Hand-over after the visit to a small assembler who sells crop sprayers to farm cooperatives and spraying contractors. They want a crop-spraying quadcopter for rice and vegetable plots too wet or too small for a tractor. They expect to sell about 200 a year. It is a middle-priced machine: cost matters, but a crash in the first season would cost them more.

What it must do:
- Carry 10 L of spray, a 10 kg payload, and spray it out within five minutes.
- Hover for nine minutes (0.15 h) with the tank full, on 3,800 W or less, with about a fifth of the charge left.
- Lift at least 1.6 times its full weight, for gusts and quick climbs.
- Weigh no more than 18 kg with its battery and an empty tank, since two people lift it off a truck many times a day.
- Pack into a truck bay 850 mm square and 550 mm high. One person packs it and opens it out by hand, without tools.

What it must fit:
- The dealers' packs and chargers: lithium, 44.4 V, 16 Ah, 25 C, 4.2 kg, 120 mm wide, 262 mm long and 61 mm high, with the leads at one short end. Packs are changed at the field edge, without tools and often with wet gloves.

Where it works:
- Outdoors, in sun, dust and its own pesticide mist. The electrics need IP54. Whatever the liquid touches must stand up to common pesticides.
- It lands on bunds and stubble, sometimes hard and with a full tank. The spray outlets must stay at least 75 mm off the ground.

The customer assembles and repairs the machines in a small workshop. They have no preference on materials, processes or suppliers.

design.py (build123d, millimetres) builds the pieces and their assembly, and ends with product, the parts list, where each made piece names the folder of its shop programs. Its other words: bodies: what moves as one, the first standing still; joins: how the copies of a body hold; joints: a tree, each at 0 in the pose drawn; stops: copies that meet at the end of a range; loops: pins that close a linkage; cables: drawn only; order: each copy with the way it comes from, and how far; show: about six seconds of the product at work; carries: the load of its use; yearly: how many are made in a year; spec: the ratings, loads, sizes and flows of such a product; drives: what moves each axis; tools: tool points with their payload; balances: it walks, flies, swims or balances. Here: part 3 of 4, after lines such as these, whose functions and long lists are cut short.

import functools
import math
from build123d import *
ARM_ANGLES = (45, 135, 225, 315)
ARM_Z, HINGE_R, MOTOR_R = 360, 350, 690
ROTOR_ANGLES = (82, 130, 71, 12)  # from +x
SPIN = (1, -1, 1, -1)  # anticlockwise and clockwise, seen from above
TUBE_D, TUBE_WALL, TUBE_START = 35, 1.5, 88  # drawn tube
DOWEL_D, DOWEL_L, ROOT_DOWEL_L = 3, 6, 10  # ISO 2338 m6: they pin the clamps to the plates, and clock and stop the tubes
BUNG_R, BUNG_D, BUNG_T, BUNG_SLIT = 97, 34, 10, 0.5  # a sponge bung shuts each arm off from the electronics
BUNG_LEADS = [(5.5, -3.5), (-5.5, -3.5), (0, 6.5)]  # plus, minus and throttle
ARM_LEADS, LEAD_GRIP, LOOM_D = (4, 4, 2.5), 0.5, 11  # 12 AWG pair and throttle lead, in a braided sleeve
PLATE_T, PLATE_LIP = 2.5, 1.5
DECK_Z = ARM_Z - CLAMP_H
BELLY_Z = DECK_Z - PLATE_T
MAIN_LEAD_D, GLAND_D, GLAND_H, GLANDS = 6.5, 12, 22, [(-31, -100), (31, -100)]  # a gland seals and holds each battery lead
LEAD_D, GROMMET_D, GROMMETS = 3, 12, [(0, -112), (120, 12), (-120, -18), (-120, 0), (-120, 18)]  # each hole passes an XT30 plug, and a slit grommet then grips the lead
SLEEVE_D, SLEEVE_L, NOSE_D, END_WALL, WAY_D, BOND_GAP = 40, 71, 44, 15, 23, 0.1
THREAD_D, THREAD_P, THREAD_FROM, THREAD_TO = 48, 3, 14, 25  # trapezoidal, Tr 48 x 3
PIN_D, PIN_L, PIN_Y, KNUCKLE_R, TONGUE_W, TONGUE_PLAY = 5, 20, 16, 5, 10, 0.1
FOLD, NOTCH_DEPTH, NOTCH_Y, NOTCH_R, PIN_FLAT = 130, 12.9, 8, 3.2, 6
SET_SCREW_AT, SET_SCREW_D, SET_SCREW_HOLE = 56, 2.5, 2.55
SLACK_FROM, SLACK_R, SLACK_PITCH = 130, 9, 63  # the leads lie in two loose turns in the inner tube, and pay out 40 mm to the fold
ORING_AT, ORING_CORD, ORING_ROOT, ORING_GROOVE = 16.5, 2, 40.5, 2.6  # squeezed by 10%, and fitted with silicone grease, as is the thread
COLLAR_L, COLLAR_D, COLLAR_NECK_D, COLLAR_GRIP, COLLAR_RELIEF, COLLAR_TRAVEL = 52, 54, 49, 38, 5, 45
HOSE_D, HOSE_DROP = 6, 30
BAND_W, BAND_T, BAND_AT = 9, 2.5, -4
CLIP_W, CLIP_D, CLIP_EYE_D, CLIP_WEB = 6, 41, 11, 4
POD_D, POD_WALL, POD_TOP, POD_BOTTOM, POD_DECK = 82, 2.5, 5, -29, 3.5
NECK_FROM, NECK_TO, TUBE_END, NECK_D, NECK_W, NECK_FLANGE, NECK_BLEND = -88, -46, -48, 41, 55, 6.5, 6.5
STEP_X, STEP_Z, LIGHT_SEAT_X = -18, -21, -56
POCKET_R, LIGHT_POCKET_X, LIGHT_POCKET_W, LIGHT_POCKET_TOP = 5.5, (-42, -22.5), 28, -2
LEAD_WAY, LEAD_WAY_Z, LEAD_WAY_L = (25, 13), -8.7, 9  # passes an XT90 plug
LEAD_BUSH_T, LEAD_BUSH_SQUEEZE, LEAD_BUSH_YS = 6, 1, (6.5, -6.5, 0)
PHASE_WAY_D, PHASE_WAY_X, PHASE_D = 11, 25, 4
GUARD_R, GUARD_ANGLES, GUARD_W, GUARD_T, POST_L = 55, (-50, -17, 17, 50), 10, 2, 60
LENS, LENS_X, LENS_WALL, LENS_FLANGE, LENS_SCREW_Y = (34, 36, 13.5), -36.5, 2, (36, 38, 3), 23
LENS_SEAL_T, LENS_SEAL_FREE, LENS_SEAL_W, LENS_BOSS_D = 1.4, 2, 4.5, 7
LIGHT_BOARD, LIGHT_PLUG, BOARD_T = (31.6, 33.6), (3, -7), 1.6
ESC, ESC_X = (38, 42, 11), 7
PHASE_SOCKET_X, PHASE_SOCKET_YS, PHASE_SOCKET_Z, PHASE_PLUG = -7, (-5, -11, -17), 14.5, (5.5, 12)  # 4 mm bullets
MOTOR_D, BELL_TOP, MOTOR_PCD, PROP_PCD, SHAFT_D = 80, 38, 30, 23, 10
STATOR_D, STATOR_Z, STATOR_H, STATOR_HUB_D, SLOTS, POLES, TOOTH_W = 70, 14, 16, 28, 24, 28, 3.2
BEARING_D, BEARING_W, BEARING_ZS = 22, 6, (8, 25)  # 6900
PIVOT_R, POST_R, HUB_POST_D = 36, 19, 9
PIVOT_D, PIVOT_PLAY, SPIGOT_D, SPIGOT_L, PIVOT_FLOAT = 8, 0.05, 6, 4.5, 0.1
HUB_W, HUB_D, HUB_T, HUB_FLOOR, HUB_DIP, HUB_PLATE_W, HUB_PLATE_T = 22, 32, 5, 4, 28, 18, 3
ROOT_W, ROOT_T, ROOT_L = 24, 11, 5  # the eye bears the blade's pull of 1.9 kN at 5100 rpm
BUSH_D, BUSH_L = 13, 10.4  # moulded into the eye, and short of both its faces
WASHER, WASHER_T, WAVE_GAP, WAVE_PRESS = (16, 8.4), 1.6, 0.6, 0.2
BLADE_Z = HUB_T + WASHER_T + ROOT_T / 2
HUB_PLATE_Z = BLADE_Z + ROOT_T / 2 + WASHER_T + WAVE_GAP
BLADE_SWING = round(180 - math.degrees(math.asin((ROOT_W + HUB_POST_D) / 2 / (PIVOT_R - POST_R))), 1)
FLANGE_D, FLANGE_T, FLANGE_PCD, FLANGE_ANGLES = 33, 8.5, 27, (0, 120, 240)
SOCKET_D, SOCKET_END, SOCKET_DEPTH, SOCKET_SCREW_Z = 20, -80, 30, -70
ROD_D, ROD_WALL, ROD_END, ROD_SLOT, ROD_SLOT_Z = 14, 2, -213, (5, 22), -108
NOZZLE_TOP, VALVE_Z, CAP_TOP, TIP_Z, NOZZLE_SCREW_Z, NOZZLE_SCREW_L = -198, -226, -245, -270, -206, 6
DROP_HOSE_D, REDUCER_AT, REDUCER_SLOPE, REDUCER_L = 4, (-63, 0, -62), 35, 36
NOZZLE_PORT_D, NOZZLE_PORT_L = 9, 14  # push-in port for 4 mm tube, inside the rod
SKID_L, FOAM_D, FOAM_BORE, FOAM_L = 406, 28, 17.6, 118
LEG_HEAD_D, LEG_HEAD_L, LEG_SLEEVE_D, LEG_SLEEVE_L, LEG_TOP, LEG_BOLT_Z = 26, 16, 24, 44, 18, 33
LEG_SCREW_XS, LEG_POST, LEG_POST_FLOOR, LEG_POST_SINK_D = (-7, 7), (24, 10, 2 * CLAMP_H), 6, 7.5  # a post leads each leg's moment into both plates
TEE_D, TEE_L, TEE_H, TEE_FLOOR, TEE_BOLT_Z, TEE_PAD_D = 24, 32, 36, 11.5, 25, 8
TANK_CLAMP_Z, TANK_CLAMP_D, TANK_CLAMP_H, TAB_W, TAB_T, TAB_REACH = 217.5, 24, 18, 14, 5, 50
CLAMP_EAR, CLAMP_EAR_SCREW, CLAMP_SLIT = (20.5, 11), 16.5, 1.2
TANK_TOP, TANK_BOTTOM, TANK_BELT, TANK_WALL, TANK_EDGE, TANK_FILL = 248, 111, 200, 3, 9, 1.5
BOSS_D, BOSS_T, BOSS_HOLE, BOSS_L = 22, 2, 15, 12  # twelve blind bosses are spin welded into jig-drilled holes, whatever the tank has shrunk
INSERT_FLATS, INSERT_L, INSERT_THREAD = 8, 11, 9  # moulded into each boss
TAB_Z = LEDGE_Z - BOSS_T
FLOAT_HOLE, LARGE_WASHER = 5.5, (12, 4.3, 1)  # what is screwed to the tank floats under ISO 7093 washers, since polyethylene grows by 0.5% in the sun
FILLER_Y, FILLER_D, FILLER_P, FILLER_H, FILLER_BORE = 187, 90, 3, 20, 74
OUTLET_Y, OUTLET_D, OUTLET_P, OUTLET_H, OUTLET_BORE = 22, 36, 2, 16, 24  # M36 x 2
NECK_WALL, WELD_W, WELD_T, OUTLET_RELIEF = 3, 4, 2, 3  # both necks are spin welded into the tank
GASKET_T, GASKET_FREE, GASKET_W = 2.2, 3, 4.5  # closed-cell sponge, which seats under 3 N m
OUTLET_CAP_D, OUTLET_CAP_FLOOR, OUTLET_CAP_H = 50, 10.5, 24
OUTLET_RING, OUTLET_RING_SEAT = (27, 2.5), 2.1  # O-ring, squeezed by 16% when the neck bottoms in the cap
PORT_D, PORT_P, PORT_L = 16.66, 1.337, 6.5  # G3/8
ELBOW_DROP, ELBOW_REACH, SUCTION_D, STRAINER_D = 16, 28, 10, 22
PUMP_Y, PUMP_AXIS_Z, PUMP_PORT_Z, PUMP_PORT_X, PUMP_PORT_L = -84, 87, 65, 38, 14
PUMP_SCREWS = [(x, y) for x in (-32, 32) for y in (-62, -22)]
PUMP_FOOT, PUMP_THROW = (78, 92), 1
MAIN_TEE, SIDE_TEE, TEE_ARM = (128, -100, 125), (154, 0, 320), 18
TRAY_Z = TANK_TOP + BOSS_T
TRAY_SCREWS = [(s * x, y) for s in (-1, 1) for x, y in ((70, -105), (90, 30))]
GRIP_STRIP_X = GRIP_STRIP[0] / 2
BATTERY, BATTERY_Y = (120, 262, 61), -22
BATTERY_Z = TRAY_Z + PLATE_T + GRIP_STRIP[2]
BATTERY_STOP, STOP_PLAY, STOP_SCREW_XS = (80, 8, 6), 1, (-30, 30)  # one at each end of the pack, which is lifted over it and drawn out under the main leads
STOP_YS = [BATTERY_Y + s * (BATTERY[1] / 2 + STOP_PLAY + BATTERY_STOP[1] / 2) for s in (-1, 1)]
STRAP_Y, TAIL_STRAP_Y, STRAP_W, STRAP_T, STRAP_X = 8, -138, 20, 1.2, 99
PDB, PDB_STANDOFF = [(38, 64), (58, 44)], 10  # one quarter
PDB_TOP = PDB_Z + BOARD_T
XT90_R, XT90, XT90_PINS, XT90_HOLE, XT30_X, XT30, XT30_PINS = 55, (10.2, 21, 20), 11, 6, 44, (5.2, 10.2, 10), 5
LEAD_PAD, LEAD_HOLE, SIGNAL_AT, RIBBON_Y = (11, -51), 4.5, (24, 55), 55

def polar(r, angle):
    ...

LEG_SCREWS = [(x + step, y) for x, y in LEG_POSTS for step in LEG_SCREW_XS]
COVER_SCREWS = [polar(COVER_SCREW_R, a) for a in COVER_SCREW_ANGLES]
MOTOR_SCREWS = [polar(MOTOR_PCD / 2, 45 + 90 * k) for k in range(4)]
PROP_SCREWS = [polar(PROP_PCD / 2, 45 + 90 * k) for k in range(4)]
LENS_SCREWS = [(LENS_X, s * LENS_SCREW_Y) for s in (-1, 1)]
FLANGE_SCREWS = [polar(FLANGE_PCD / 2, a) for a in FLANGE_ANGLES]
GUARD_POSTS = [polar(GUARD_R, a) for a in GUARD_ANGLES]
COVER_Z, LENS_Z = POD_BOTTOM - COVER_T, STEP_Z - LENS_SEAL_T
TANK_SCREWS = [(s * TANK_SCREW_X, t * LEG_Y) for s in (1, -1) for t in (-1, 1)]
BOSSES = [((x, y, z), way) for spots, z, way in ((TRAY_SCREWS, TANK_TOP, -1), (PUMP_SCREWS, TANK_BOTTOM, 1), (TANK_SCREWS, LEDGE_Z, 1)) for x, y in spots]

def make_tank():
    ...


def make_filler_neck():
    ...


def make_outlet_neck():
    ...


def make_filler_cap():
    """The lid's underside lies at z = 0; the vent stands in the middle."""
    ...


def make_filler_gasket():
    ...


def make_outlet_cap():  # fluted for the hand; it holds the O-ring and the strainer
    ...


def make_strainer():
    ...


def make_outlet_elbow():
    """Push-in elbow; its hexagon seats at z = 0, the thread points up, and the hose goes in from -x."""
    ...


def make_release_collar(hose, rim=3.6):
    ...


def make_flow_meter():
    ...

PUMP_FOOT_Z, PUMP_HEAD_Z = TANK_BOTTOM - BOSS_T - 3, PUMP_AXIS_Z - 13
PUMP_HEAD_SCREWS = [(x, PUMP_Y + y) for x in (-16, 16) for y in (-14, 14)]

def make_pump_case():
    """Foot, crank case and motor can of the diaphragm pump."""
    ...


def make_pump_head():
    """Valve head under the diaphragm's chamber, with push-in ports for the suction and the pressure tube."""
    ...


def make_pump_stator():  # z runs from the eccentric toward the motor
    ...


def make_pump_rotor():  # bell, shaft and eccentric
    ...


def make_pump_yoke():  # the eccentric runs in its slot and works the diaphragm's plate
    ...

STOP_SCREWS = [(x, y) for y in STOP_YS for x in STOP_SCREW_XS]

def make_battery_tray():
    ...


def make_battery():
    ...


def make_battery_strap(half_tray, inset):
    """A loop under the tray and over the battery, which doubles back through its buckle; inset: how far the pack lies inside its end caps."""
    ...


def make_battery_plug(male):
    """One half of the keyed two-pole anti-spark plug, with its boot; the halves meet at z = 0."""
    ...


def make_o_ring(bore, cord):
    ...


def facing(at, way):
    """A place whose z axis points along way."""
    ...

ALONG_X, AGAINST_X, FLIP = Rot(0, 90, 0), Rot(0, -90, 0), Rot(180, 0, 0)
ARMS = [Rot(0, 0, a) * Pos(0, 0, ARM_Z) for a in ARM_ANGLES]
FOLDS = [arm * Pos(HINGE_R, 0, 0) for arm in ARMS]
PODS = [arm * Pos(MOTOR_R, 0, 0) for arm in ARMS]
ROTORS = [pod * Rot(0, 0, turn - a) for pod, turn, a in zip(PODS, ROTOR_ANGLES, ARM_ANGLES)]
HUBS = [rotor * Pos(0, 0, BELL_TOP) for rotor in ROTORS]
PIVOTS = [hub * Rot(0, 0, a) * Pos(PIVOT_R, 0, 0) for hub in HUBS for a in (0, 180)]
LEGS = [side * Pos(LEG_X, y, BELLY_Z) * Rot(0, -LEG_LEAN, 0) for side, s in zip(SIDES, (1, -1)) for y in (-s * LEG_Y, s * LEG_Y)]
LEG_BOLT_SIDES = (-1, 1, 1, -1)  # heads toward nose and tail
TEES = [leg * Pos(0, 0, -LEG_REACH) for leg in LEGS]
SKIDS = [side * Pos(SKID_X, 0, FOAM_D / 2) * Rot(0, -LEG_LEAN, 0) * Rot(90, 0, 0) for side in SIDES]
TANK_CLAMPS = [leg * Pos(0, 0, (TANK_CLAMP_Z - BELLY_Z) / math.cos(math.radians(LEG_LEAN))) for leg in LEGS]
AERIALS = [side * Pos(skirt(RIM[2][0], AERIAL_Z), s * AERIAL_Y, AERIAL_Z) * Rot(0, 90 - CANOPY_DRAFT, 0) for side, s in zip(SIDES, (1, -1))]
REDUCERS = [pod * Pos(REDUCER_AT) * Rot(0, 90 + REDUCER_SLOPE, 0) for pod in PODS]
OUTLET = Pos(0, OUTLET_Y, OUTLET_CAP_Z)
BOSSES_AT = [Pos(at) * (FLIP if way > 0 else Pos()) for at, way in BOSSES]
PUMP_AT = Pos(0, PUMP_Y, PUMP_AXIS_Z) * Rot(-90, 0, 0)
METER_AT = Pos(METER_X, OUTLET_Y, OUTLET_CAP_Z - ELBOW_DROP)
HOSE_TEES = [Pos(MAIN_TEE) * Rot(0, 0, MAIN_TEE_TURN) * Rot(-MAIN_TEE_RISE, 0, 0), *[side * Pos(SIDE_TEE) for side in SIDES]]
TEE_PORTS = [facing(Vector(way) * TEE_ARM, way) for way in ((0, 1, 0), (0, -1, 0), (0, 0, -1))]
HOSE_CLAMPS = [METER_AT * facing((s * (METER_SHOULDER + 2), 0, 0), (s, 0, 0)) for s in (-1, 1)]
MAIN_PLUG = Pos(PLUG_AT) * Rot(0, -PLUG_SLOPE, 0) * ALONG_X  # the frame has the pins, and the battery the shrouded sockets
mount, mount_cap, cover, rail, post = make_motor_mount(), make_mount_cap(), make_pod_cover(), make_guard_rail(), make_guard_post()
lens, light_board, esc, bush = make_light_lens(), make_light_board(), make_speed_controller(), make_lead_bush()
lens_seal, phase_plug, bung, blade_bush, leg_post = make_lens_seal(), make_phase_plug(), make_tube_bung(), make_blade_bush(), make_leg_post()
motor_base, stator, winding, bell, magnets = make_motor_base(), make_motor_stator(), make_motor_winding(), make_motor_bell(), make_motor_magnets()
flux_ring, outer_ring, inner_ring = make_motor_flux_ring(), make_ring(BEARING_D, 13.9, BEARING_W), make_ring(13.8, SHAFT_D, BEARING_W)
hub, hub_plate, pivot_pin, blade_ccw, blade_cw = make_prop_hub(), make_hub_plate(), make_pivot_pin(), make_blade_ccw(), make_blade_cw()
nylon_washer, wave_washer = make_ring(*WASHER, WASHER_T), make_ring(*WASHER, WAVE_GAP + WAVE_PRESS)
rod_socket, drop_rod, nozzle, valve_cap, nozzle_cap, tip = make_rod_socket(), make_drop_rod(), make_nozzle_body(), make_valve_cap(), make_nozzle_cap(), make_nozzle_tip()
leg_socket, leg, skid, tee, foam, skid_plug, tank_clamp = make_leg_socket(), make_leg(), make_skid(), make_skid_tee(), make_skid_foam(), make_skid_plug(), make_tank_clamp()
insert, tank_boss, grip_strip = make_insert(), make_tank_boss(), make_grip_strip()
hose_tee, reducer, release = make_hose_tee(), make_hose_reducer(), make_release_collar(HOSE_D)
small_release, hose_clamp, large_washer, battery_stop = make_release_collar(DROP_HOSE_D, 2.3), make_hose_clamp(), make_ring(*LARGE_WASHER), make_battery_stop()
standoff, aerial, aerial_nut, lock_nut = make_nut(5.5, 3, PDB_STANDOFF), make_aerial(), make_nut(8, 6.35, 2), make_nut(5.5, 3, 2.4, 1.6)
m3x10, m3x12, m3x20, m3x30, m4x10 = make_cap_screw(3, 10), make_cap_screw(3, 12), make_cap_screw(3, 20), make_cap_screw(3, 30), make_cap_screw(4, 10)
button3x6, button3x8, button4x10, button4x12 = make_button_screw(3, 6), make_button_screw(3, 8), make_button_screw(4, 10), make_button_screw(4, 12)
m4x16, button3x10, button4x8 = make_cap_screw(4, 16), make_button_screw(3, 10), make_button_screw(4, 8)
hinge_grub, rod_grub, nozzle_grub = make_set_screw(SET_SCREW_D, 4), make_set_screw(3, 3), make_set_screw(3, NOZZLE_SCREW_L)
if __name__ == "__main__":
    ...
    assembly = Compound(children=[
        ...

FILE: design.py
        *[pod * Pos(x, y, COVER_Z) * FLIP * button3x8 for pod in PODS for x, y in COVER_SCREWS],  # Cover screw
        *[pod * Pos(ESC_X, 0, POD_BOTTOM) * esc for pod in PODS],  # Speed controller
        *[pod * Pos(ESC_X + PHASE_SOCKET_X, y, POD_BOTTOM + PHASE_SOCKET_Z) * ALONG_X * phase_plug for pod in PODS for y in PHASE_SOCKET_YS],  # Phase plug
        *[pod * Pos(LENS_X, 0, STEP_Z - LENS_SEAL_FREE) * lens_seal for pod in PODS],  # Lens seal
        *[pod * Pos(LENS_X, 0, LENS_Z) * lens for pod in PODS],  # Light lens
        *[pod * Pos(LENS_X, 0, LENS_Z) * FLIP * light_board for pod in PODS],  # Light board
        *[pod * Pos(x, y, LENS_Z - LENS_FLANGE[2]) * FLIP * button3x10 for pod in PODS for x, y in LENS_SCREWS],  # Lens screw
        *[pod * Pos(x, y, POD_BOTTOM) * post for pod in PODS for x, y in GUARD_POSTS],  # Guard post
        *[pod * Pos(0, 0, POD_BOTTOM + POST_L) * rail for pod in PODS],  # Guard rail
        *[pod * Pos(x, y, POD_BOTTOM + POST_L + GUARD_T) * button3x8 for pod in PODS for x, y in GUARD_POSTS],  # Guard screw
        *[pod * motor_base for pod in PODS],  # Motor base
        *[pod * stator for pod in PODS],  # Motor stator
        *[pod * winding for pod in PODS],  # Motor winding
        *[pod * Pos(0, 0, z) * outer_ring for pod in PODS for z in BEARING_ZS],  # Bearing outer ring
        *[rotor * Pos(0, 0, z) * inner_ring for rotor in ROTORS for z in BEARING_ZS],  # Bearing inner ring
        *[rotor * bell for rotor in ROTORS],  # Motor bell
        *[rotor * flux_ring for rotor in ROTORS],  # Motor flux ring
        *[rotor * magnets for rotor in ROTORS],  # Motor magnets
        *[pod * Pos(x, y, POD_TOP - POD_DECK) * FLIP * m4x10 for pod in PODS for x, y in MOTOR_SCREWS],  # Motor screw
        *[place * hub for place in HUBS],  # Prop hub
        *[place * Pos(x, y, HUB_FLOOR) * m3x10 for place in HUBS for x, y in PROP_SCREWS],  # Hub screw
        *[pivot * Pos(0, 0, HUB_T) * pivot_pin for pivot in PIVOTS],  # Pivot pin
        *[pivot * Pos(0, 0, HUB_T) * nylon_washer for pivot in PIVOTS],  # Lower washer
        *[pivot * Pos(0, 0, BLADE_Z) * blade_ccw for k, pivot in enumerate(PIVOTS) if SPIN[k // 2] > 0],  # Blade CCW
        *[pivot * Pos(0, 0, BLADE_Z) * blade_cw for k, pivot in enumerate(PIVOTS) if SPIN[k // 2] < 0],  # Blade CW
        *[pivot * Pos(0, 0, BLADE_Z - BUSH_L / 2) * blade_bush for pivot in PIVOTS],  # Blade bush
        *[pivot * Pos(0, 0, BLADE_Z + ROOT_T / 2 - WAVE_PRESS) * wave_washer for pivot in PIVOTS],  # Wave washer
        *[pivot * Pos(0, 0, HUB_PLATE_Z - WASHER_T) * nylon_washer for pivot in PIVOTS],  # Upper washer
        *[place * Pos(0, 0, HUB_PLATE_Z) * hub_plate for place in HUBS],  # Hub plate
        *[place * Pos(x, 0, HUB_PLATE_Z + HUB_PLATE_T) * button4x10 for place in HUBS for x in (-POST_R, POST_R)],  # Plate screw
        *[pod * rod_socket for pod in PODS],  # Rod socket
        *[pod * Pos(x, y, COVER_Z - FLANGE_T) * FLIP * m3x12 for pod in PODS for x, y in FLANGE_SCREWS],  # Flange screw
        *[pod * drop_rod for pod in PODS],  # Drop rod
        *[pod * facing((-ROD_D / 2 - 3, 0, SOCKET_SCREW_Z), (-1, 0, 0)) * rod_grub for pod in PODS],  # Rod screw
        *[pod * nozzle for pod in PODS],  # Nozzle body
        *[pod * Pos(0, 0, VALVE_Z) * AGAINST_X * valve_cap for pod in PODS],  # Valve cap
        *[pod * nozzle_cap for pod in PODS],  # Nozzle cap
        *[pod * tip for pod in PODS],  # Nozzle tip
        *[pod * Pos(0, 0, ROD_END + NOZZLE_PORT_L) * small_release for pod in PODS],  # Nozzle collar
        *[pod * facing((ROD_D / 2 + NOZZLE_SCREW_L, 0, NOZZLE_SCREW_Z), (1, 0, 0)) * nozzle_grub for pod in PODS],  # Nozzle screw
        *[place * reducer for place in REDUCERS],  # Hose reducer
        *[place * FLIP * release for place in REDUCERS],  # Reducer collar
        *[place * Pos(0, 0, REDUCER_L) * small_release for place in REDUCERS],  # Drop collar
        *[place * leg_socket for place in LEGS],  # Leg socket
        *[Pos(x, y, DECK_Z + LEG_POST_FLOOR) * m4x16 for x, y in LEG_SCREWS],  # Socket screw
        *[place * Pos(0, 0, TEE_FLOOR) * leg for place in TEES],  # Leg
        *[place * facing((0, s * LEG_SLEEVE_D / 2, -LEG_BOLT_Z), (0, s, 0)) * m3x30 for place, s in zip(LEGS, LEG_BOLT_SIDES)],  # Leg bolt
        *[place * facing((0, -s * LEG_SLEEVE_D / 2, -LEG_BOLT_Z), (0, -s, 0)) * lock_nut for place, s in zip(LEGS, LEG_BOLT_SIDES)],  # Leg nut
        *[place * tee for place in TEES],  # Skid tee
        *[place * facing((TEE_D / 2 + 0.5, 0, z), (1, 0, 0)) * m3x30 for place in TEES for z in (0, TEE_BOLT_Z)],  # Tee bolt
        *[place * facing((-TEE_D / 2 - 0.5, 0, z), (-1, 0, 0)) * lock_nut for place in TEES for z in (0, TEE_BOLT_Z)],  # Tee nut
        *[place * skid for place in SKIDS],  # Skid
        *[place * end * Pos(0, 0, SKID_L / 2 - FOAM_L) * foam for place in SKIDS for end in (Pos(), FLIP)],  # Skid foam
        *[place * end * Pos(0, 0, SKID_L / 2) * skid_plug for place in SKIDS for end in (Pos(), FLIP)],  # Skid plug
        *[place * tank_clamp for place in TANK_CLAMPS],  # Tank clamp
        *[place * facing((CLAMP_EAR_SCREW, -CLAMP_EAR[1] / 2, 0), (0, -1, 0)) * m3x10 for place in TANK_CLAMPS],  # Clamp screw

        make_tank(),  # Tank-1
        Pos(0, FILLER_Y, TANK_TOP) * make_filler_neck(),  # Filler neck-1
        Pos(0, OUTLET_Y, TANK_BOTTOM) * FLIP * make_outlet_neck(),  # Outlet neck-1
        *[place * tank_boss for place in BOSSES_AT],  # Tank boss
        *[place * Pos(0, 0, BOSS_T) * insert for place in BOSSES_AT],  # Insert
        *[Pos(x, y, TAB_Z - TAB_T) * FLIP * large_washer for x, y in TANK_SCREWS],  # Tank washer
        *[Pos(x, y, TAB_Z - TAB_T - LARGE_WASHER[2]) * FLIP * button4x12 for x, y in TANK_SCREWS],  # Tank screw
        Pos(0, FILLER_Y, TANK_TOP + FILLER_H) * make_filler_gasket(),  # Filler gasket-1
        Pos(0, FILLER_Y, TANK_TOP + FILLER_H + GASKET_T) * make_filler_cap(),  # Filler cap-1
        OUTLET * make_outlet_cap(),  # Outlet cap-1
        OUTLET * Pos(0, 0, OUTLET_CAP_FLOOR - OUTLET_RING_SEAT / 2) * make_o_ring(*OUTLET_RING),  # Outlet O-ring-1
        OUTLET * Pos(0, 0, OUTLET_CAP_FLOOR - OUTLET_RING_SEAT) * make_strainer(),  # Strainer-1
        OUTLET * make_outlet_elbow(),  # Outlet elbow-1
        OUTLET * Pos(3 - ELBOW_REACH, 0, -ELBOW_DROP) * AGAINST_X * make_release_collar(SUCTION_D),  # Elbow collar-1
        METER_AT * make_flow_meter(),  # Flow meter-1
        *[place * hose_clamp for place in HOSE_CLAMPS],  # Hose clamp
        make_pump_case(),  # Pump case-1
        make_pump_head(),  # Pump head-1
        Pos(PUMP_PORT_X, PUMP_Y, PUMP_PORT_Z) * ALONG_X * release,  # Pump collar-1
        Pos(-PUMP_PORT_X, PUMP_Y, PUMP_PORT_Z) * AGAINST_X * make_release_collar(SUCTION_D),  # Pump inlet collar-1
        *[Pos(x, y, PUMP_HEAD_Z - 22) * FLIP * m3x30 for x, y in PUMP_HEAD_SCREWS],  # Head screw
        PUMP_AT * make_pump_stator(),  # Pump stator-1
        PUMP_AT * make_pump_rotor(),  # Pump rotor-1
        make_pump_yoke(),  # Pump yoke-1
        *[Pos(x, y, PUMP_FOOT_Z) * FLIP * large_washer for x, y in PUMP_SCREWS],  # Pump washer
        *[Pos(x, y, PUMP_FOOT_Z - LARGE_WASHER[2]) * FLIP * button4x10 for x, y in PUMP_SCREWS],  # Pump screw
        *[place * hose_tee for place in HOSE_TEES],  # Hose tee
        *[place * port * release for place in HOSE_TEES for port in TEE_PORTS],  # Tee collar
        Pos(0, 0, TRAY_Z) * make_battery_tray(),  # Battery tray-1
        *[Pos(x, y, TRAY_Z + PLATE_T) * large_washer for x, y in TRAY_SCREWS],  # Tray washer
        *[Pos(x, y, TRAY_Z + PLATE_T + LARGE_WASHER[2]) * button4x10 for x, y in TRAY_SCREWS],  # Tray screw
        *[Pos(0, y, TRAY_Z + PLATE_T) * battery_stop for y in STOP_YS],  # Battery stop
        *[Pos(x, y, TRAY_Z) * FLIP * button3x8 for x, y in STOP_SCREWS],  # Stop screw
        *[Pos(s * GRIP_STRIP_X, BATTERY_Y, TRAY_Z + PLATE_T) * grip_strip for s in (-1, 1)],  # Grip strip
        Pos(0, BATTERY_Y, BATTERY_Z) * make_battery(),  # Battery-1
        Pos(0, STRAP_Y, TRAY_Z) * make_battery_strap(STRAP_X, 1),  # Middle strap-1
        Pos(0, TAIL_STRAP_Y, TRAY_Z) * make_battery_strap(BATTERY[0] / 2, 0),  # Tail strap-1
        MAIN_PLUG * make_battery_plug(True),  # Battery plug-1
        MAIN_PLUG * Rot(0, 180, 0) * make_battery_plug(False),  # Battery socket-1
    ])


# The product

def place_of(place, x=0, y=0, z=0):
    return [round(v, 3) for v in (place * Pos(x, y, z)).position]


def way_of(place, x=0, y=0, z=0):
    return [round(v, 5) for v in (place * Pos(x, y, z)).position - place.position]


def copies(name, count, group=0):
    """The names of one group of copies, where each arm or leg has count of them."""
    return [f"{name}-{group * count + k + 1}" for k in range(count)]


def blade_copy(k):
    return f"Blade {'CCW' if SPIN[k // 2] > 0 else 'CW'}-{k // 4 * 2 + k % 2 + 1}"


def made(name, material, finish, **more):
    return {name: {"folder": name.lower().replace(" ", "_").replace("-", "_"), "material": material, "finish": finish, **more}}


def unit(bought, **parts):
    """The pieces of one bought unit: material, finish, grams, and any threads."""
    return {name.replace("_", " "): {"bought": bought, "material": material, "finish": finish, "grams": grams, **({"threads": threads} if threads else {})}
            for name, (material, finish, grams, *threads) in parts.items()}


def standard(bought, *names, **more):
    return {name: {"bought": bought, **more} for name in names}


def thread(male, d, pitch, start, end):
    return {"male": male, "d": d, "pitch": pitch, "from": list(start), "to": list(end)}


LAMINATE = "phenolic laminate"
FILLED_NYLON = "PA6-GF30"
AL, AL_HARD, BLACK, CARBON = "aluminium 6061-T6", "aluminium 7075-T6", "#1b1b1e anodised", "#2b2b31 plastic"
GRAPHITE = "#2b2b31 anodised"
ACETAL, BRASS, STAINLESS, BLACK_A2 = "acetal (POM)", "brass C360", "stainless steel 303", {"material": "stainless steel 304", "finish": "#1b1b1e oxide"}
MOTOR = "brushless outrunner motor 7016, 180 KV, 44.4 V, 70 A peak, 11.8 kg of thrust, with N38SH magnets and two 6900 bearings"

pieces = {
    **made("Lower plate", AL, GRAPHITE), **made("Upper plate", AL, GRAPHITE), **made("Battery tray", AL, GRAPHITE),
    **made("Root saddle", AL, BLACK), **made("Root cap", AL, BLACK), **made("Canopy bracket", AL, BLACK), **made("Leg post", AL, BLACK), **made("Battery stop", ACETAL, "black plastic"),
    **made("Canopy", "ASA", "#1e9cf0 plastic"), **made("Rim seal", "foam", "black foam"), **made("Arm seal", "foam", "black foam"),
    **made("Inner tube", AL, GRAPHITE), **made("Outer tube", AL, GRAPHITE),
    **made("Tube bung", "foam", "black foam"), **made("Lead bush", "foam", "black foam"), **made("Lens seal", "foam", "black foam"),
    **made("Hinge fork", AL_HARD, BLACK),
    **made("Hinge tongue", AL_HARD, BLACK),
    **made("Lock collar", AL, BLACK),
    **made("Hose clip", "PA6", "black plastic"),
    **made("Motor mount", AL, BLACK), **made("Mount cap", AL, BLACK), **made("Pod cover", AL, BLACK), **made("Guard rail", AL, BLACK),
    **made("Light lens", "PC", "#19f07a plastic"), **made("Light board", "FR4", "green"),
    **made("Prop hub", AL_HARD, BLACK), **made("Hub plate", AL_HARD, BLACK), **made("Pivot pin", STAINLESS, "stainless steel"),
    **made("Blade CCW", FILLED_NYLON, "#3a3b42 plastic"), **made("Blade CW", FILLED_NYLON, "#3a3b42 plastic"), **made("Blade bush", BRASS, "brass"),
    **made("Rod socket", AL, BLACK), **made("Drop rod", AL, BLACK),
    **made("Leg socket", AL, BLACK), **made("Leg", AL, BLACK), **made("Skid", AL, BLACK), **made("Tank clamp", AL, BLACK),
    **made("Skid tee", FILLED_NYLON, "black plastic"), **made("Skid foam", "foam", "#4a4a52 foam"),
    **made("Tank", "HDPE", "#f2f0f4 plastic"),
    **made("Outlet neck", "HDPE", "#f2f0f4 plastic", threads=[thread(True, OUTLET_D, OUTLET_P, (0, 0, OUTLET_H), (0, 0, WELD_T + OUTLET_RELIEF))]),
    **made("Outlet cap", ACETAL, "black plastic", threads=[thread(False, OUTLET_D, OUTLET_P, (0, 0, OUTLET_CAP_H), (0, 0, OUTLET_CAP_FLOOR + 3))]),
    **made("Filler gasket", "foam", "black foam"), **made("Grip strip", "rubber EPDM", "black rubber"),
    **made("Distribution board", "FR4", "black"), **made("Controller pad", "foam", "grey foam"),
    **made("Mast clamp", "PA12", "black plastic"), **made("Mast", LAMINATE, CARBON),
    **unit(MOTOR, Motor_base=("aluminium", BLACK, 62, *[thread(False, 4, 0.7, (x, y, POD_TOP), (x, y, POD_TOP + 8)) for x, y in MOTOR_SCREWS]),
           Motor_stator=("electrical steel", "steel", 175), Motor_winding=("copper", "copper", 90), Motor_magnets=("neodymium", "nickel", 58),
           Motor_flux_ring=("mild steel", "#1b1b1e paint", 88),
           Motor_bell=("aluminium", BLACK, 85, *[thread(False, 3, 0.5, (x, y, BELL_TOP), (x, y, BELL_TOP - 6.2)) for x, y in PROP_SCREWS]),
           Bearing_outer_ring=("bearing steel", "steel", 6), Bearing_inner_ring=("bearing steel", "steel", 3)),
    **unit("brushless speed controller 52 V 80 A, potted, with a 5 V lamp output", Speed_controller=("aluminium", "dark grey plastic", 55)),
    **unit("4 mm gold bullet plug, 80 A, in its sleeve", Phase_plug=("brass", "black plastic", 1.2)),
    **unit("flat-fan spray nozzle 110-015 with diaphragm anti-drip valve, screw cap and push-in port for 4 mm tube, 0.57 L/min at 2.8 bar",
           Nozzle_body=("PA6", "black plastic", 16, thread(False, 3, 0.5, (ROD_D / 2 + NOZZLE_SCREW_L, 0, NOZZLE_SCREW_Z), (ROD_D / 2, 0, NOZZLE_SCREW_Z)),
                        thread(True, 18, 1.5, (-20, 0, VALVE_Z), (-12, 0, VALVE_Z)), thread(True, 18, 1.5, (0, 0, CAP_TOP - 10), (0, 0, CAP_TOP))),
           Valve_cap=("PA6", "black plastic", 9, thread(False, 18, 1.5, (0, 0, 12), (0, 0, 20))),
           Nozzle_cap=("PA6", "#14a583 plastic", 6, thread(False, 18, 1.5, (0, 0, CAP_TOP), (0, 0, CAP_TOP - 10))), Nozzle_tip=("acetal", "#14a583 plastic", 1.5),
           Nozzle_collar=("acetal", "#3346c8 plastic", 0.3)),
    **unit("diaphragm pump with brushless motor and controller, for 12 cells, 36 to 53 V, 50 W, 5 L/min, 4 bar",
           Pump_case=("aluminium", BLACK, 160, *[thread(False, 3, 0.5, (x, y, PUMP_HEAD_Z), (x, y, PUMP_HEAD_Z + 10)) for x, y in PUMP_HEAD_SCREWS]), Pump_head=("PP", "black plastic", 45),
           Pump_stator=("copper", "copper", 75), Pump_rotor=("steel", "steel", 100), Pump_yoke=("acetal", "white plastic", 7), Pump_collar=("brass", "brass", 2),
           Pump_inlet_collar=("brass", "brass", 5)),
    **unit("stepless ear hose clamp 8.8 to 10.5 x 5, stainless", Hose_clamp=("stainless steel 304", "stainless steel", 0.8)),
    **unit("turbine flow meter 0.3 to 6 L/min, 5 V", Flow_meter=("acetal", "black plastic", 25)),
    **unit("push-in elbow G3/8, 10 mm tube, 10 bar", Outlet_elbow=("PBT", "black plastic", 30, thread(True, PORT_D, PORT_P, (0, 0, 0), (0, 0, PORT_L))),
           Elbow_collar=("acetal", "#3346c8 plastic", 1)),
    **unit("push-in tee, 6 mm tube, 10 bar", Hose_tee=("PBT", "black plastic", 7), Tee_collar=("acetal", "#3346c8 plastic", 0.5)),
    **unit("push-in reducer, 6 to 4 mm tube, 10 bar", Hose_reducer=("PBT", "black plastic", 4), Reducer_collar=("acetal", "#3346c8 plastic", 0.5),
           Drop_collar=("acetal", "#3346c8 plastic", 0.3)),
    **unit("thimble strainer 22 mm with a 26 mm rim, 50 mesh", Strainer=("stainless steel 316", "stainless steel", 4)),
    **unit("spin-weld tank neck 90 x 3", Filler_neck=("HDPE", "#f2f0f4 plastic", 40, thread(True, FILLER_D, FILLER_P, (0, 0, FILLER_H), (0, 0, WELD_T + 1)))),
    **unit("vented tank cap 90 x 3", Filler_cap=("PP", "#1560e0 plastic", 35, thread(False, FILLER_D, FILLER_P, (0, 0, -17), (0, 0, -2)))),
    **unit("lithium polymer battery 12S 44.4 V 16 Ah 25 C, with protection board and thermistor", Battery=("lithium polymer", "#15171c plastic", 4200)),
    **unit("two-pole anti-spark connector QS10, 10 mm contacts, 200 A, 400 A peak", Battery_plug=("PA6", "#26262c plastic", 35), Battery_socket=("PA6", "#26262c plastic", 35)),
    **unit("XT90 board socket, 90 A", XT90_socket=("PA6", "#f2b418 plastic", 7)), **unit("XT90 cable plug, 90 A", XT90_plug=("PA6", "#f2b418 plastic", 7)),
    **unit("XT30 board socket, 15 A", XT30_socket=("PA6", "#f2b418 plastic", 1)), **unit("XT30 cable plug, 15 A", XT30_plug=("PA6", "#f2b418 plastic", 1)),
    **unit("spraying flight controller with gyros, accelerometers and barometer, 5 V 3 W", Flight_controller=("aluminium", BLACK, 87)),
    **unit("power module 11 to 58 V in, 5 V 3 A out, with voltage sensing", Power_module=("aluminium", BLACK, 41)),
    **unit("2.4 GHz control and telemetry receiver, 5 V 1 W", Receiver=("ABS", "black plastic", 20)),
    **unit("GNSS antenna with compass, 5 V 0.5 W", Antenna_puck=("ASA", "white plastic", 42)),
    **unit("status light module, 5 V 0.5 W", Status_light=("ABS", "black plastic", 10), Status_lamp=("PC", "white plastic", 0.2)),
    **unit("sealed four-pole cable plug, 1.25 mm pitch", Status_plug=("PA6", "black plastic", 0.3)),
    **unit("2.4 GHz whip aerial with SMA bulkhead", Aerial=("TPE", "black plastic", 16, thread(True, 6.35, 0.706, (0, 0, 0), (0, 0, -7)))),
    **unit("SMA bulkhead nut 1/4-36", Aerial_nut=("brass", "brass", 0.4, thread(False, 6.35, 0.706, (0, 0, 0), (0, 0, 2)))),
    **unit("male-female hexagon standoff M3 x 60 + 4, black aluminium",
           Guard_post=("aluminium", BLACK, 4, thread(True, 3, 0.5, (0, 0, 0), (0, 0, -4)), thread(False, 3, 0.5, (0, 0, POST_L), (0, 0, POST_L - 8)))),
    **unit("hexagon standoff M3 x 10, female-female, brass", Standoff=("brass", "brass", 1.6, thread(False, 3, 0.5, (0, 0, 0), (0, 0, PDB_STANDOFF)))),
    **standard(f"GLAND M{GLAND_D}", "Gland", finish="black plastic"),
    **unit("nylon lock nut M12 x 1.5", Gland_nut=("PA6", "black plastic", 1, thread(False, GLAND_D, 1.5, (0, 0, 0), (0, 0, 5)))),
    **unit("slit rubber grommet for a 12 mm hole, 12 x 3, 2.5 mm panel", Grommet=("rubber", "black rubber", 1)),
    **unit(f"hardened dowel pin {PIN_D} m6 x {PIN_L}, steel, ISO 8734", Hinge_pin=("hardened steel, 60 HRC", "ground steel", 3)),
    **unit("rubber band 9 x 2.5", Hose_band=("rubber NR", "#c98548 rubber", 3.5)),
    **unit("round tube plug for 18 x 1", Skid_plug=("TPE", "black rubber", 1.5)),
    **unit(f"blind spin-weld boss {BOSS_D} for a {BOSS_HOLE} mm hole, HDPE, with a moulded-in brass hexagon insert M4", Tank_boss=("HDPE", "#f2f0f4 plastic", 2),
           Insert=("brass", "brass", 4, thread(False, 4, 0.7, (0, 0, 0), (0, 0, -INSERT_THREAD)))),
    **standard("large washer ISO 7093 M4, 4.3 x 12 x 1", "Tank washer", "Tray washer", "Pump washer", material="stainless steel 304", finish="stainless steel", grams=0.8),
    **unit("double-sided foam tape pad 20 x 20 x 1", Status_tape=("foam", "black foam", 0.2)),
    **standard("wave spring 8.4 x 16, 1.5 free, 60 N at 0.6", "Wave washer", material="stainless spring steel 301", finish="stainless steel", grams=0.2, flexible=True),
    **standard("hook-and-loop battery strap 20 x 600 with buckle", "Middle strap", material="fabric", finish="black fabric", grams=12, flexible=True),
    **standard("hook-and-loop battery strap 20 x 500 with buckle", "Tail strap", material="fabric", finish="black fabric", grams=10, flexible=True),
    # Every screw without a lock nut has a locking patch on its thread
    **standard("ISO4762 M3x10", "Ear screw", "Hub screw", finish="stainless steel"), **standard("ISO4762 M3x10", "Clamp screw", **BLACK_A2),
    **standard("ISO4762 M3x12", "Flange screw", "Mast screw", **BLACK_A2),
    **standard("ISO4762 M3x20", "Root screw", **BLACK_A2), **standard("ISO4762 M3x30", "Head screw", "Leg bolt", "Tee bolt", **BLACK_A2),
    **standard("ISO4762 M4x10", "Motor screw", finish="stainless steel"), **standard("ISO4762 M4x16", "Socket screw", finish="stainless steel"),
    **standard("ISO7380 M3x6", "Standoff screw", "Board screw", finish="stainless steel"), **standard("ISO7380 M3x10", "Lens screw", finish="stainless steel"),
    **standard("ISO7380 M3x8", "Bracket screw", "Canopy screw", "Cover screw", "Guard screw", "Post screw", "Stop screw", finish="stainless steel"),
    **standard("ISO7380 M4x8, thread lock", "Deck screw", finish="stainless steel"), **standard("ISO7380 M4x10, thread lock", "Saddle screw", finish="stainless steel"),
    **standard("ISO7380 M4x10", "Plate screw", "Pump screw", "Tray screw", finish="stainless steel"),
    **standard(f"ISO2338 {DOWEL_D}x{DOWEL_L}", "Saddle dowel", "Cap dowel", "Pod dowel", finish="stainless steel"),
    **standard(f"ISO2338 {DOWEL_D}x{ROOT_DOWEL_L}", "Root dowel", finish="stainless steel"),
    **standard("ISO7380 M4x12", "Tank screw", finish="stainless steel"),
    **standard("ISO4026 M3x3", "Rod screw", finish="stainless steel"), **standard(f"ISO4026 M3x{NOZZLE_SCREW_L}", "Nozzle screw", finish="stainless steel"),
    **standard(f"ISO4026 M{SET_SCREW_D}x4", "Fork screw", "Tongue screw", finish="stainless steel"),
    **standard("ISO10511 M3", "Leg nut", "Tee nut", "Mast nut", **BLACK_A2),
    **standard(f"NYLON M{PIVOT_D}", "Lower washer", "Upper washer"),
    **standard(f"ORING {ORING_ROOT}x{ORING_CORD}", "O-ring"), **standard(f"ORING {OUTLET_RING[0]}x{OUTLET_RING[1]}", "Outlet O-ring", material="rubber FKM"),
}

MOTOR_FIXED = {"Motor base": 1, "Motor stator": 1, "Motor winding": 1, "Bearing outer ring": 2}
MOTOR_TURNING = {"Motor bell": 1, "Motor flux ring": 1, "Motor magnets": 1, "Bearing inner ring": 2}
NOZZLE = {"Nozzle body": 1, "Valve cap": 1, "Nozzle cap": 1, "Nozzle tip": 1, "Nozzle collar": 1}
ON_ARM = {"Hinge tongue": 1, "Tongue screw": 1, "O-ring": 1, "Outer tube": 1, "Hose clip": 1, "Motor mount": 1, "Lead bush": 1, "Mount cap": 1, "Ear screw": 4, "Pod cover": 1,
          "Cover screw": 4, "Speed controller": 1, "Light lens": 1, "Light board": 1, "Lens screw": 2, "Guard post": 4, "Guard rail": 1, "Guard screw": 4,
          "Motor screw": 4, "Rod socket": 1, "Flange screw": 3, "Drop rod": 1, "Rod screw": 1, "Nozzle screw": 1, "Pod dowel": 1, "Lens seal": 1, "Phase plug": 3,
          **MOTOR_FIXED, **NOZZLE}
ON_ROTOR = {"Prop hub": 1, "Hub screw": 4, "Pivot pin": 2, "Lower washer": 2, "Upper washer": 2, "Wave washer": 2, "Hub plate": 1, "Plate screw": 2, **MOTOR_TURNING}


def set_of(counts, group):
    return [copy for name, count in counts.items() for copy in copies(name, count, group)]


bodies = {"frame": ["Lower plate-1"], "pump rotor": ["Pump rotor-1"], "pump yoke": ["Pump yoke-1"]}
STRAPS = ["Middle strap-1", "Tail strap-1"]
TAPED = [("Controller pad-1", "Distribution board-1"), ("Flight controller-1", "Controller pad-1"), ("Power module-1", "Lower plate-1"), ("Receiver-1", "Lower plate-1"),
         ("Rim seal-1", "Lower plate-1"), ("Status tape-1", "Canopy-1"), ("Status light-1", "Status tape-1"), ("Grip strip-1", "Battery tray-1"), ("Grip strip-2", "Battery tray-1")]
joins = [*[[*pair, "glue"] for pair in TAPED],  # adhesive tape or backing
         ["Mast clamp-1", "Inner tube-1", "clamp"], ["Mast-1", "Mast clamp-1", "glue"], ["Antenna puck-1", "Mast-1", "glue"],
         ["Filler neck-1", "Tank-1", "weld"], ["Outlet neck-1", "Tank-1", "weld"], ["Pump stator-1", "Pump case-1", "press"],
         ["Elbow collar-1", "Outlet elbow-1", "press"], ["Pump collar-1", "Pump head-1", "press"], ["Pump inlet collar-1", "Pump head-1", "press"],  # they come snapped in
         ["Status plug-1", "Status light-1", "press"],
         *[[dowel, cap, "press"] for dowel, cap in zip(copies("Cap dowel", 8), copies("Root cap", 8))],
         *[[copy, "Tank-1", "weld"] for copy in copies("Tank boss", len(BOSSES))],
         *[[copy, "Lower plate-1", "snap"] for copy in copies("Grommet", len(GROMMETS))],
         *[[strap, held, "tie"] for strap in STRAPS for held in ("Battery-1", "Battery tray-1")],  # drawn tight, and shut by hook and loop
         *[join for kind, count in (("XT90", 4), ("XT30", 2)) for plug, socket in zip(copies(f"{kind} plug", count), copies(f"{kind} socket", count))
           for join in ([socket, "Distribution board-1", "solder"], [plug, socket, "press"])]]
joints = [{"name": "pump", "type": "hinge", "on": "frame", "moves": "pump rotor", "at": [0, PUMP_Y, PUMP_AXIS_Z], "axis": [0, 1, 0]},
          {"name": "pump stroke", "type": "slide", "on": "frame", "moves": "pump yoke", "at": [0, PUMP_Y, PUMP_AXIS_Z], "axis": [0, 0, 1], "range": [-PUMP_THROW, PUMP_THROW]}]
loops = [{"between": ["pump yoke", "pump rotor"], "type": "slot", "at": [PUMP_THROW, PUMP_Y, PUMP_AXIS_Z], "axis": [0, 1, 0], "along": [1, 0, 0]}]
drives = [{"joint": "pump", "by": ["Pump stator-1", "Pump rotor-1"], "rated": 0.15, "peak": 0.3, "speed": 3500 * 6}]
stops, STOWED = [], []
COLLAR_TURN = 360 * COLLAR_TRAVEL / THREAD_P

for i, (fold, pod) in enumerate(zip(FOLDS, PODS)):
    n = i + 1
    bodies |= {f"arm {n}": set_of(ON_ARM, i), f"collar {n}": [f"Lock collar-{n}", f"Hose band-{n}"], f"rotor {n}": set_of(ON_ROTOR, i)}
    joins += [[f"Inner tube-{n}", f"Hinge fork-{n}", "glue"], [f"Outer tube-{n}", f"Hinge tongue-{n}", "glue"], [f"Hose clip-{n}", f"Outer tube-{n}", "glue"],
              [f"Hinge pin-{n}", f"Hinge fork-{n}", "press"],  # in flight the collar covers its ends
              [f"Root dowel-{n}", f"Root saddle-{2 * n - 1}", "press"], [f"Saddle dowel-{n}", f"Root saddle-{2 * n}", "press"], [f"Pod dowel-{n}", f"Motor mount-{n}", "press"],
              [f"Tube bung-{n}", f"Inner tube-{n}", "press"], [f"Nozzle collar-{n}", f"Nozzle body-{n}", "press"],
              *[[plug, f"Speed controller-{n}", "press"] for plug in copies("Phase plug", 3, i)],
              [f"Hose band-{n}", f"Lock collar-{n}", "tie"],  # stretched on, and slipped off the hose before the collar is turned
              [f"Speed controller-{n}", f"Pod cover-{n}", "glue"],  # heat-conducting tape
              [f"Mount cap-{n}", f"Outer tube-{n}", "clamp"], [f"Motor mount-{n}", f"Outer tube-{n}", "clamp"], [f"Lead bush-{n}", f"Motor mount-{n}", "press"],
              *[[half, f"Inner tube-{n}", "clamp"] for half in copies("Root saddle", 2, i) + copies("Root cap", 2, i)],
              [f"Arm seal-{n}", f"Inner tube-{n}", "press"], [f"Skid foam-{n}", f"Skid-{i // 2 + 1}", "press"],  # foam, stretched over the tube
              [f"Tank clamp-{n}", f"Leg-{n}", "clamp"], [f"Skid plug-{n}", f"Skid-{i // 2 + 1}", "press"]]
    # Stowed, the hub lies across the arm and both blades point inboard
    STOWED.append({f"rotor {n}": (ARM_ANGLES[i] + 90 - ROTOR_ANGLES[i] + 180) % 360 - 180, f"blade {n}a": 90, f"blade {n}b": -90})
    # Open, the fold is locked by the collar, which draws tongue and fork together; unlocked, the arm swings freely and is guided by hand
    # The collar leaves its thread after four turns, and is slid the rest of its way
    joints += [{"name": f"fold {n}", "type": "hinge", "on": "frame", "moves": f"arm {n}", "at": place_of(fold, y=PIN_Y), "axis": [0, 0, 1], "range": [0, FOLD],
                "after": {f"collar {n}": COLLAR_TURN, **STOWED[i]}, "holds_by": "hand"},
               {"name": f"collar {n}", "type": "screw", "on": f"arm {n}", "moves": f"collar {n}", "at": place_of(fold), "axis": way_of(fold, x=1), "pitch": THREAD_P,
                "range": [0, COLLAR_TURN], "comes_out": True, "holds_by": [f"O-ring-{n}", f"Lock collar-{n}"]},
               {"name": f"rotor {n}", "type": "hinge", "on": f"arm {n}", "moves": f"rotor {n}", "at": place_of(pod, z=BELL_TOP), "axis": [0, 0, 1]}]
    # Each rotor lifts 62 N at 3700 rpm and 2.0 N m, in hover with a full tank, and 115 N at 5100 rpm and 3.7 N m
    drives.append({"joint": f"rotor {n}", "by": [f"Motor stator-{n}", f"Motor magnets-{n}"], "rated": 2.3, "peak": 3.7, "speed": 5100 * 6})
    stops += [{"joint": f"fold {n}", "at": at, "between": [f"Hinge tongue-{n}", f"Hinge fork-{n}"]} for at in (0, FOLD)]
    stops += [{"joint": f"collar {n}", "at": at, "between": [f"Lock collar-{n}", f"{stop}-{n}"]} for at, stop in ((0, "Hinge tongue"), (COLLAR_TURN, "Hose clip"))]
    for k, side in ((2 * i, "a"), (2 * i + 1, "b")):
        name = f"blade {n}{side}"
        bodies[name] = [blade_copy(k), f"Blade bush-{k + 1}"]
        joins.append([*bodies[name], "overmould"])
        joints.append({"name": name, "type": "hinge", "on": f"rotor {n}", "moves": name, "at": place_of(PIVOTS[k], z=BLADE_Z), "axis": [0, 0, 1],
                       "range": [-BLADE_SWING, BLADE_SWING], "holds_by": [f"Wave washer-{k + 1}", blade_copy(k)]})
        stops += [{"joint": name, "at": at, "between": [blade_copy(k), f"Prop hub-{n}"]} for at in (-BLADE_SWING, BLADE_SWING)]

# The release collars come snapped into their fittings
joins += [[collar, f"Hose tee-{k + 1}", "press"] for k in range(len(HOSE_TEES)) for collar in copies("Tee collar", 3, k)]
for name, parent, parts, place, axis in [
        ("flow meter", "frame", ["Flow meter-1"], METER_AT, (1, 0, 0)),
        *[(f"reducer {n}", f"arm {n}", [f"Hose reducer-{n}", f"Reducer collar-{n}", f"Drop collar-{n}"], place, (0, 0, 1)) for n, place in enumerate(REDUCERS, 1)],
        ("plug", "frame", ["Battery plug-1", "Battery socket-1"], MAIN_PLUG, (0, 0, 1))]:
    bodies[name] = parts
    joints.append({"name": name, "type": "hinge", "on": parent, "moves": name, "at": place_of(place), "axis": way_of(place, *axis), "slack": True})
    joins += [[part, parts[0], "press"] for part in parts[1:]]
bodies["flow meter"] += copies("Hose clamp", 2)


# Order of assembly

ABOVE, BELOW = [0, 0, 1], [0, 0, -1]


def put(names, way=None, travel=30):
    names = [names] if isinstance(names, str) else list(names)
    return {"put": names, "from": list(way), "travel": travel} if way else {"put": names}


def pod_steps(i):
    n, out, inboard = i + 1, way_of(PODS[i], x=1), way_of(PODS[i], x=-1)
    cover = [put(f"Pod cover-{n}"), put(f"Rod socket-{n}", BELOW), put(copies("Flange screw", 3, i), BELOW, 60), put(f"Speed controller-{n}", ABOVE),
             put(copies("Phase plug", 3, i), out, 15), put(copies("Guard post", 4, i), ABOVE)]
    return [{"group": f"cover {n}", "steps": cover},
            {"group": f"light {n}", "steps": [put(f"Light lens-{n}"), put(f"Light board-{n}", ABOVE), put(f"Lens seal-{n}", ABOVE)]},
            {"group": f"pod {n}", "steps": [
                put(f"Motor mount-{n}"), put(f"Pod dowel-{n}", BELOW), put(set_of(MOTOR_FIXED | MOTOR_TURNING, i), ABOVE, 50), put(copies("Motor screw", 4, i), BELOW, 50),
                put(f"@cover {n}", BELOW, 80), put(copies("Cover screw", 4, i), BELOW), put(f"Lead bush-{n}", inboard, 50),
                put(f"@light {n}", BELOW), put(copies("Lens screw", 2, i), BELOW), put(f"Guard rail-{n}", ABOVE), put(copies("Guard screw", 4, i), ABOVE),
                put(f"Drop rod-{n}", BELOW, 50), put(f"Rod screw-{n}", inboard, 15), put(set_of(NOZZLE, i), BELOW), put(f"Nozzle screw-{n}", out, 15)]}]


def arm_steps(i):
    n, out, inboard = i + 1, way_of(ARMS[i], x=1), way_of(ARMS[i], x=-1)
    mast = [put("Mast clamp-1", inboard, 190), put("Mast screw-1", way_of(ARMS[i], y=-1)), put("Mast nut-1", way_of(ARMS[i], y=1))] if i == 0 else []
    return {"group": f"arm {n}", "steps": [
        put(f"Hinge fork-{n}"), put(f"Inner tube-{n}", inboard, 70), put(f"Fork screw-{n}", ABOVE), *mast, put(f"Arm seal-{n}", inboard, 70),
        put(f"Hinge tongue-{n}", out), put(f"Hinge pin-{n}", ABOVE, 40), put(f"O-ring-{n}", out, 70), {**put(f"Lock collar-{n}", out, 102), "lead": THREAD_P, "at": place_of(FOLDS[i])}, put(f"Hose band-{n}", out, 90),
        put(f"Outer tube-{n}", out, 70), put(f"Tongue screw-{n}", ABOVE), put(f"Hose clip-{n}", out, 240),
        put(f"@pod {n}", BELOW, 70), put(f"Mount cap-{n}", ABOVE), put(copies("Ear screw", 4, i), ABOVE), put(f"Tube bung-{n}", inboard)]}


def leg_steps(i):
    n, leg, s = i + 1, LEGS[i], LEG_BOLT_SIDES[i]
    return [put(f"Leg-{n}", way_of(leg, z=1), 40), put(f"Tank clamp-{n}", way_of(leg, z=1), 130), put(f"Leg socket-{n}", way_of(leg, z=1), 40),
            put(f"Leg bolt-{n}", way_of(leg, y=s), 40), put(f"Leg nut-{n}", way_of(leg, y=-s), 15), put(f"Clamp screw-{n}", way_of(leg, y=-1), 20)]


def gear_steps(side):
    """One side of the landing gear is built up from its skid."""
    skid, leg = SKIDS[side], LEGS[2 * side]
    tees = [put(f"Skid tee-{i + 1}", [0, math.copysign(1, TEES[i].position.Y), 0], 160) for i in (2 * side, 2 * side + 1)]
    ends = [step for k, s in ((1, 1), (2, -1)) for step in (put(f"Skid foam-{2 * side + k}", way_of(skid, z=s), 130), put(f"Skid plug-{2 * side + k}", way_of(skid, z=s)))]
    return {"group": f"gear {side + 1}", "steps": [
        put(f"Skid-{side + 1}"), *tees, *leg_steps(2 * side), *leg_steps(2 * side + 1),
        put(copies("Tee bolt", 4, side), way_of(leg, x=1), 40), put(copies("Tee nut", 4, side), way_of(leg, x=-1), 15), *ends]}


def propeller_steps(i):
    n = i + 1
    blades = [{"group": f"blade {n}{side}", "steps": [put(bodies[f"blade {n}{side}"][1]), put(bodies[f"blade {n}{side}"][0], ABOVE)]} for side in "ab"]
    layers = [copies("Lower washer", 2, i), f"@blade {n}a", f"@blade {n}b", copies("Wave washer", 2, i), copies("Upper washer", 2, i)]
    return [*blades, put(f"Prop hub-{n}", ABOVE), put(copies("Hub screw", 4, i), ABOVE), put(copies("Pivot pin", 2, i), ABOVE),
            *[put(layer, ABOVE) for layer in layers], put(f"Hub plate-{n}", ABOVE), put(copies("Plate screw", 2, i), ABOVE)]


order = [
    {"group": "board", "steps": [put("Distribution board-1"), put(copies("XT90 socket", 4) + copies("XT30 socket", 2), ABOVE)]},
    {"group": "tank", "steps": [
        put("Tank-1"), put("Filler neck-1", ABOVE), put("Outlet neck-1", BELOW),
        *[put([f"Tank boss-{k}", f"Insert-{k}"], [0, 0, -way], 60) for k, (_, way) in enumerate(BOSSES, 1)],
        {"group": "outlet", "steps": [put("Outlet cap-1"), put("Strainer-1", ABOVE), put("Outlet O-ring-1", ABOVE, 40), put(["Outlet elbow-1", "Elbow collar-1"], BELOW)]},
        # The pump comes with its head screwed on
        {"group": "pump", "steps": [put([f"Pump {part}-1" for part in ("case", "head", "stator", "rotor", "yoke", "collar", "inlet collar")]), put(copies("Head screw", 4), BELOW, 40)]},
        {"group": "tray", "steps": [put("Battery tray-1"), put(copies("Battery stop", 2), ABOVE), put(copies("Stop screw", 4), BELOW), *[put(strip, ABOVE) for strip in copies("Grip strip", 2)]]},
        put("@outlet", BELOW, 40), put("@pump", BELOW), put(copies("Pump washer", 4), BELOW, 70), put(copies("Pump screw", 4), BELOW, 70),
        put("@tray", ABOVE), put(copies("Tray washer", 4), ABOVE), put(copies("Tray screw", 4), ABOVE),
        put("Filler gasket-1", ABOVE), put("Filler cap-1", ABOVE)]},
    gear_steps(0), gear_steps(1),
    {"group": "canopy", "steps": [
        put("Canopy-1"), *[step for k, place in enumerate(AERIALS) for step in (put(f"Aerial-{k + 1}", way_of(place, z=1)), put(f"Aerial nut-{k + 1}", way_of(place, z=-1)))],
        put("Status tape-1", [0, -1, 0]), put(["Status light-1", "Status lamp-1"], [0, -1, 0])]},
    *[step for i in range(4) for step in (*pod_steps(i), arm_steps(i))],
    {"group": "deck", "steps": [
        put("Lower plate-1"), put(copies("Grommet", len(GROMMETS)) + copies("Gland", 2), ABOVE), put(copies("Gland nut", 2), BELOW),
        put(copies("Root saddle", 8), ABOVE), put(copies("Root dowel", 4) + copies("Saddle dowel", 4), BELOW), put(copies("Saddle screw", 16), BELOW, 15),
        put(copies("Canopy bracket", 4), ABOVE), put(copies("Bracket screw", 4), BELOW),
        put(copies("Standoff", 4), ABOVE), put(copies("Standoff screw", 4), BELOW), put("@board", ABOVE, 40), put(copies("Board screw", 4), ABOVE),
        put("Controller pad-1", ABOVE), put("Flight controller-1", ABOVE, 40), put(["Power module-1", "Receiver-1"], ABOVE, 40), put("Rim seal-1", ABOVE, 40)]},
    put("@tank"), put("@gear 1", [1, 0, 0], 60), put("@gear 2", [-1, 0, 0], 60), put(copies("Tank washer", 4), BELOW, 100), put(copies("Tank screw", 4), BELOW, 100),
    put("@deck", ABOVE, 40), put(copies("Leg post", 4), ABOVE), put(copies("Socket screw", 8), ABOVE, 60),
    *[put(f"@arm {i + 1}", ABOVE, 60) for i in range(4)], put(copies("XT90 plug", 4) + copies("XT30 plug", 2), ABOVE),
    # The root screws are run in loose, and tightened through the upper plate once it sits on the caps' dowels
    put(copies("Root cap", 8), ABOVE), put(copies("Cap dowel", 8), ABOVE), put(copies("Root screw", 16), ABOVE, 40),
    put("Upper plate-1", ABOVE), put(copies("Deck screw", 16) + copies("Post screw", 4), ABOVE),
    put("@canopy", ABOVE, 190), put(["Canopy screw-1", "Canopy screw-3"], [0, -1, 0]), put(["Canopy screw-2", "Canopy screw-4"], [0, 1, 0]),
    put("Mast-1", ABOVE), put("Antenna puck-1", ABOVE), put("Status plug-1", [-1, 0, 0], 10),
    put("Flow meter-1", BELOW), put("Hose clamp-1", [-1, 0, 0], 15), put("Hose clamp-2", [1, 0, 0], 15),
    *[put([f"Hose tee-{k + 1}", *copies("Tee collar", 3, k)], way, 30) for k, way in enumerate((BELOW, [1, 0, 0], [-1, 0, 0]))],
    *[put(bodies[f"reducer {n}"], BELOW) for n in range(1, 5)],
    *[step for i in range(4) for step in propeller_steps(i)],
    {"put": ["Battery-1"], "path": [[0, 0, BATTERY_STOP[2]], [0, -300, 0]]}, {"put": STRAPS, "in_place": "tied"},
    put(bodies["plug"], [0, -1, 0]),
]


# Cables and hoses

def cable(d, finish, *points):
    """points: (body, place, way), or (body, place) where the cable runs on smoothly."""
    places = [Vector(point[1]) for point in points]
    ways = [Vector(point[2]) if len(point) > 2 else (places[k + 1] - places[k]).normalized() + (places[k] - places[k - 1]).normalized() for k, point in enumerate(points)]
    return {"d": d, "finish": finish, "through": [[point[0], [round(v, 2) for v in at], [round(v, 3) for v in way.normalized()]] for point, at, way in zip(points, places, ways)]}


def on(body, place, at, way=None):
    return (body, place_of(place, *at), way_of(place, *way)) if way else (body, place_of(place, *at))


def frame(at, way=None):
    return on("frame", Pos(), at, way)

def arm_cables(i):
    arm, root, fold, pod, outward = f"arm {i + 1}", ARMS[i], FOLDS[i], PODS[i], (1, 0, 0)
    esc_top, plug_top, lead = POD_BOTTOM + ESC[2], PDB_TOP + 1.5 * XT90[2] - ARM_Z, LEAD_WAY_Z
    def down_the_arm(k, y, z):
        """Through the bung, round the slack, across the fold at y and z, and through the pod's bush."""
        slack = [on("frame", root, (SLACK_FROM + turn * SLACK_PITCH / 4, *polar(SLACK_R, math.degrees(math.atan2(z, y)) + 90 * turn))) for turn in range(9)]
        return [*[on("frame", root, (r, *BUNG_LEADS[k]), outward) for r in (BUNG_R - 4, BUNG_R + BUNG_T + 2)], *slack, on("frame", fold, (-SLEEVE_L, y, z), outward),
                on(arm, fold, (SLEEVE_L, y, z), outward), *[on(arm, pod, (x, LEAD_BUSH_YS[k], lead), outward) for x in (TUBE_END - 6, LIGHT_POCKET_X[0] + 4)]]
    power = [cable(ARM_LEADS[k], colour, on("frame", root, (XT90_R, s * XT90_PINS / 2, plug_top), ABOVE), on("frame", root, (XT90_R + 11, s * XT90_PINS / 2, plug_top + 11), outward),
                   on("frame", root, (XT90_R + 22, s * XT90_PINS / 2, plug_top - 5), (0.1, 0, -1)), *down_the_arm(k, s * 2.3, -1.5), on(arm, pod, (-2, 8 + s * 4, esc_top), (1, 0, -1)))
             for k, (s, colour) in enumerate(((1, "red plastic"), (-1, "black rubber")))]
    header = Vector(*(math.copysign(v, w) for v, w in zip(SIGNAL_AT, polar(1, ARM_ANGLES[i]))), PDB_TOP + 8)
    signal = cable(ARM_LEADS[2], "white plastic", frame(header, ABOVE), frame(header + Vector(way_of(root, x=10, z=12)), way_of(root, x=1)), *down_the_arm(2, 0, 3),
                   on(arm, pod, (-7, 8, esc_top), (1, 0.3, -1)))
    sleeve = cable(LOOM_D, "black fabric", on("frame", fold, (-SLEEVE_L, 0, 0), outward), on(arm, fold, (SLEEVE_L, 0, 0), outward))
    # Each motor lead lies in one loose turn, so that the cover can be lowered by 80 mm to reach the plugs
    phases = [cable(PHASE_D, colour, on(arm, pod, (ESC_X + PHASE_SOCKET_X + PHASE_PLUG[1] - 4, socket, POD_BOTTOM + PHASE_SOCKET_Z), outward),
                    on(arm, pod, (34, 3, z), (0, 1, 0)), on(arm, pod, (19, 20, z), (-1, 0, 0)), on(arm, pod, (5, 10, z), (0, -1, 0)), on(arm, pod, (15, y, z), outward),
                    on(arm, pod, (PHASE_WAY_X + x, y, POD_TOP - POD_DECK), ABOVE), on(arm, pod, (PHASE_WAY_X + x, y, STATOR_Z - 3.5), ABOVE))
              for socket, z, (x, y), colour in zip(PHASE_SOCKET_YS, (-15.5, -11.3, -7), (polar(2.5, a) for a in (0, 120, 240)), ("yellow plastic", "blue plastic", "orange plastic"))]
    lamp_x, lamp_y = LENS_X + LIGHT_PLUG[0], -LIGHT_PLUG[1]
    light = [cable(1.2, colour, on(arm, pod, (ESC_X - ESC[0] / 2 + 3, lamp_y + s * 0.7, esc_top), (-1, 0, 1)), on(arm, pod, (lamp_x + 10, lamp_y + s * 0.7, STEP_Z + 8), (-1, 0, 0)),
                   on(arm, pod, (lamp_x + s, lamp_y, LENS_Z), BELOW)) for s, colour in ((1, "red plastic"), (-1, "black rubber"))]
    x, y = polar(1, ARM_ANGLES[i])
    tee, port = HOSE_TEES[1 + (x < 0)], TEE_PORTS[x * y < 0]
    hose = cable(HOSE_D, "clear", on("frame", tee * port, (0, 0, -8), ABOVE), on("frame", tee * port, (0, 0, 14), ABOVE),
                 frame((math.copysign(SIDE_TEE[0] + 2, x), math.copysign(100, y), SIDE_TEE[2] + 6)), on("frame", root, (275, 0, -HOSE_DROP - 6), outward),
                 on("frame", fold, (BAND_AT, 0, -HOSE_DROP), outward), on(arm, fold, (SLEEVE_L + CLIP_W / 2, 0, -HOSE_DROP), outward),
                 on(arm, fold, (175, 0, -TUBE_D / 2 - HOSE_D / 2 - 1), outward), on(arm, REDUCERS[i], (0, 0, -6), ABOVE), on(f"reducer {i + 1}", REDUCERS[i], (0, 0, 14), ABOVE))
    drop = cable(DROP_HOSE_D, "clear", on(f"reducer {i + 1}", REDUCERS[i], (0, 0, REDUCER_L - 14), ABOVE), on(arm, REDUCERS[i], (0, 0, REDUCER_L + 4), ABOVE),
                 on(arm, pod, (-ROD_D / 2, 0, ROD_SLOT_Z), (0.5, 0, -1)), on(arm, pod, (0, 0, ROD_SLOT_Z - 28), BELOW), on(arm, pod, (0, 0, ROD_END + 2), BELOW))
    return [*power, signal, sleeve, *phases, *light, hose, drop]


def through_plate(grommet, way):
    """Above and below a grommet."""
    return [frame((*grommet, z), (0, 0, way)) for z in (BELLY_Z - 3, DECK_Z + 3)[::way]]
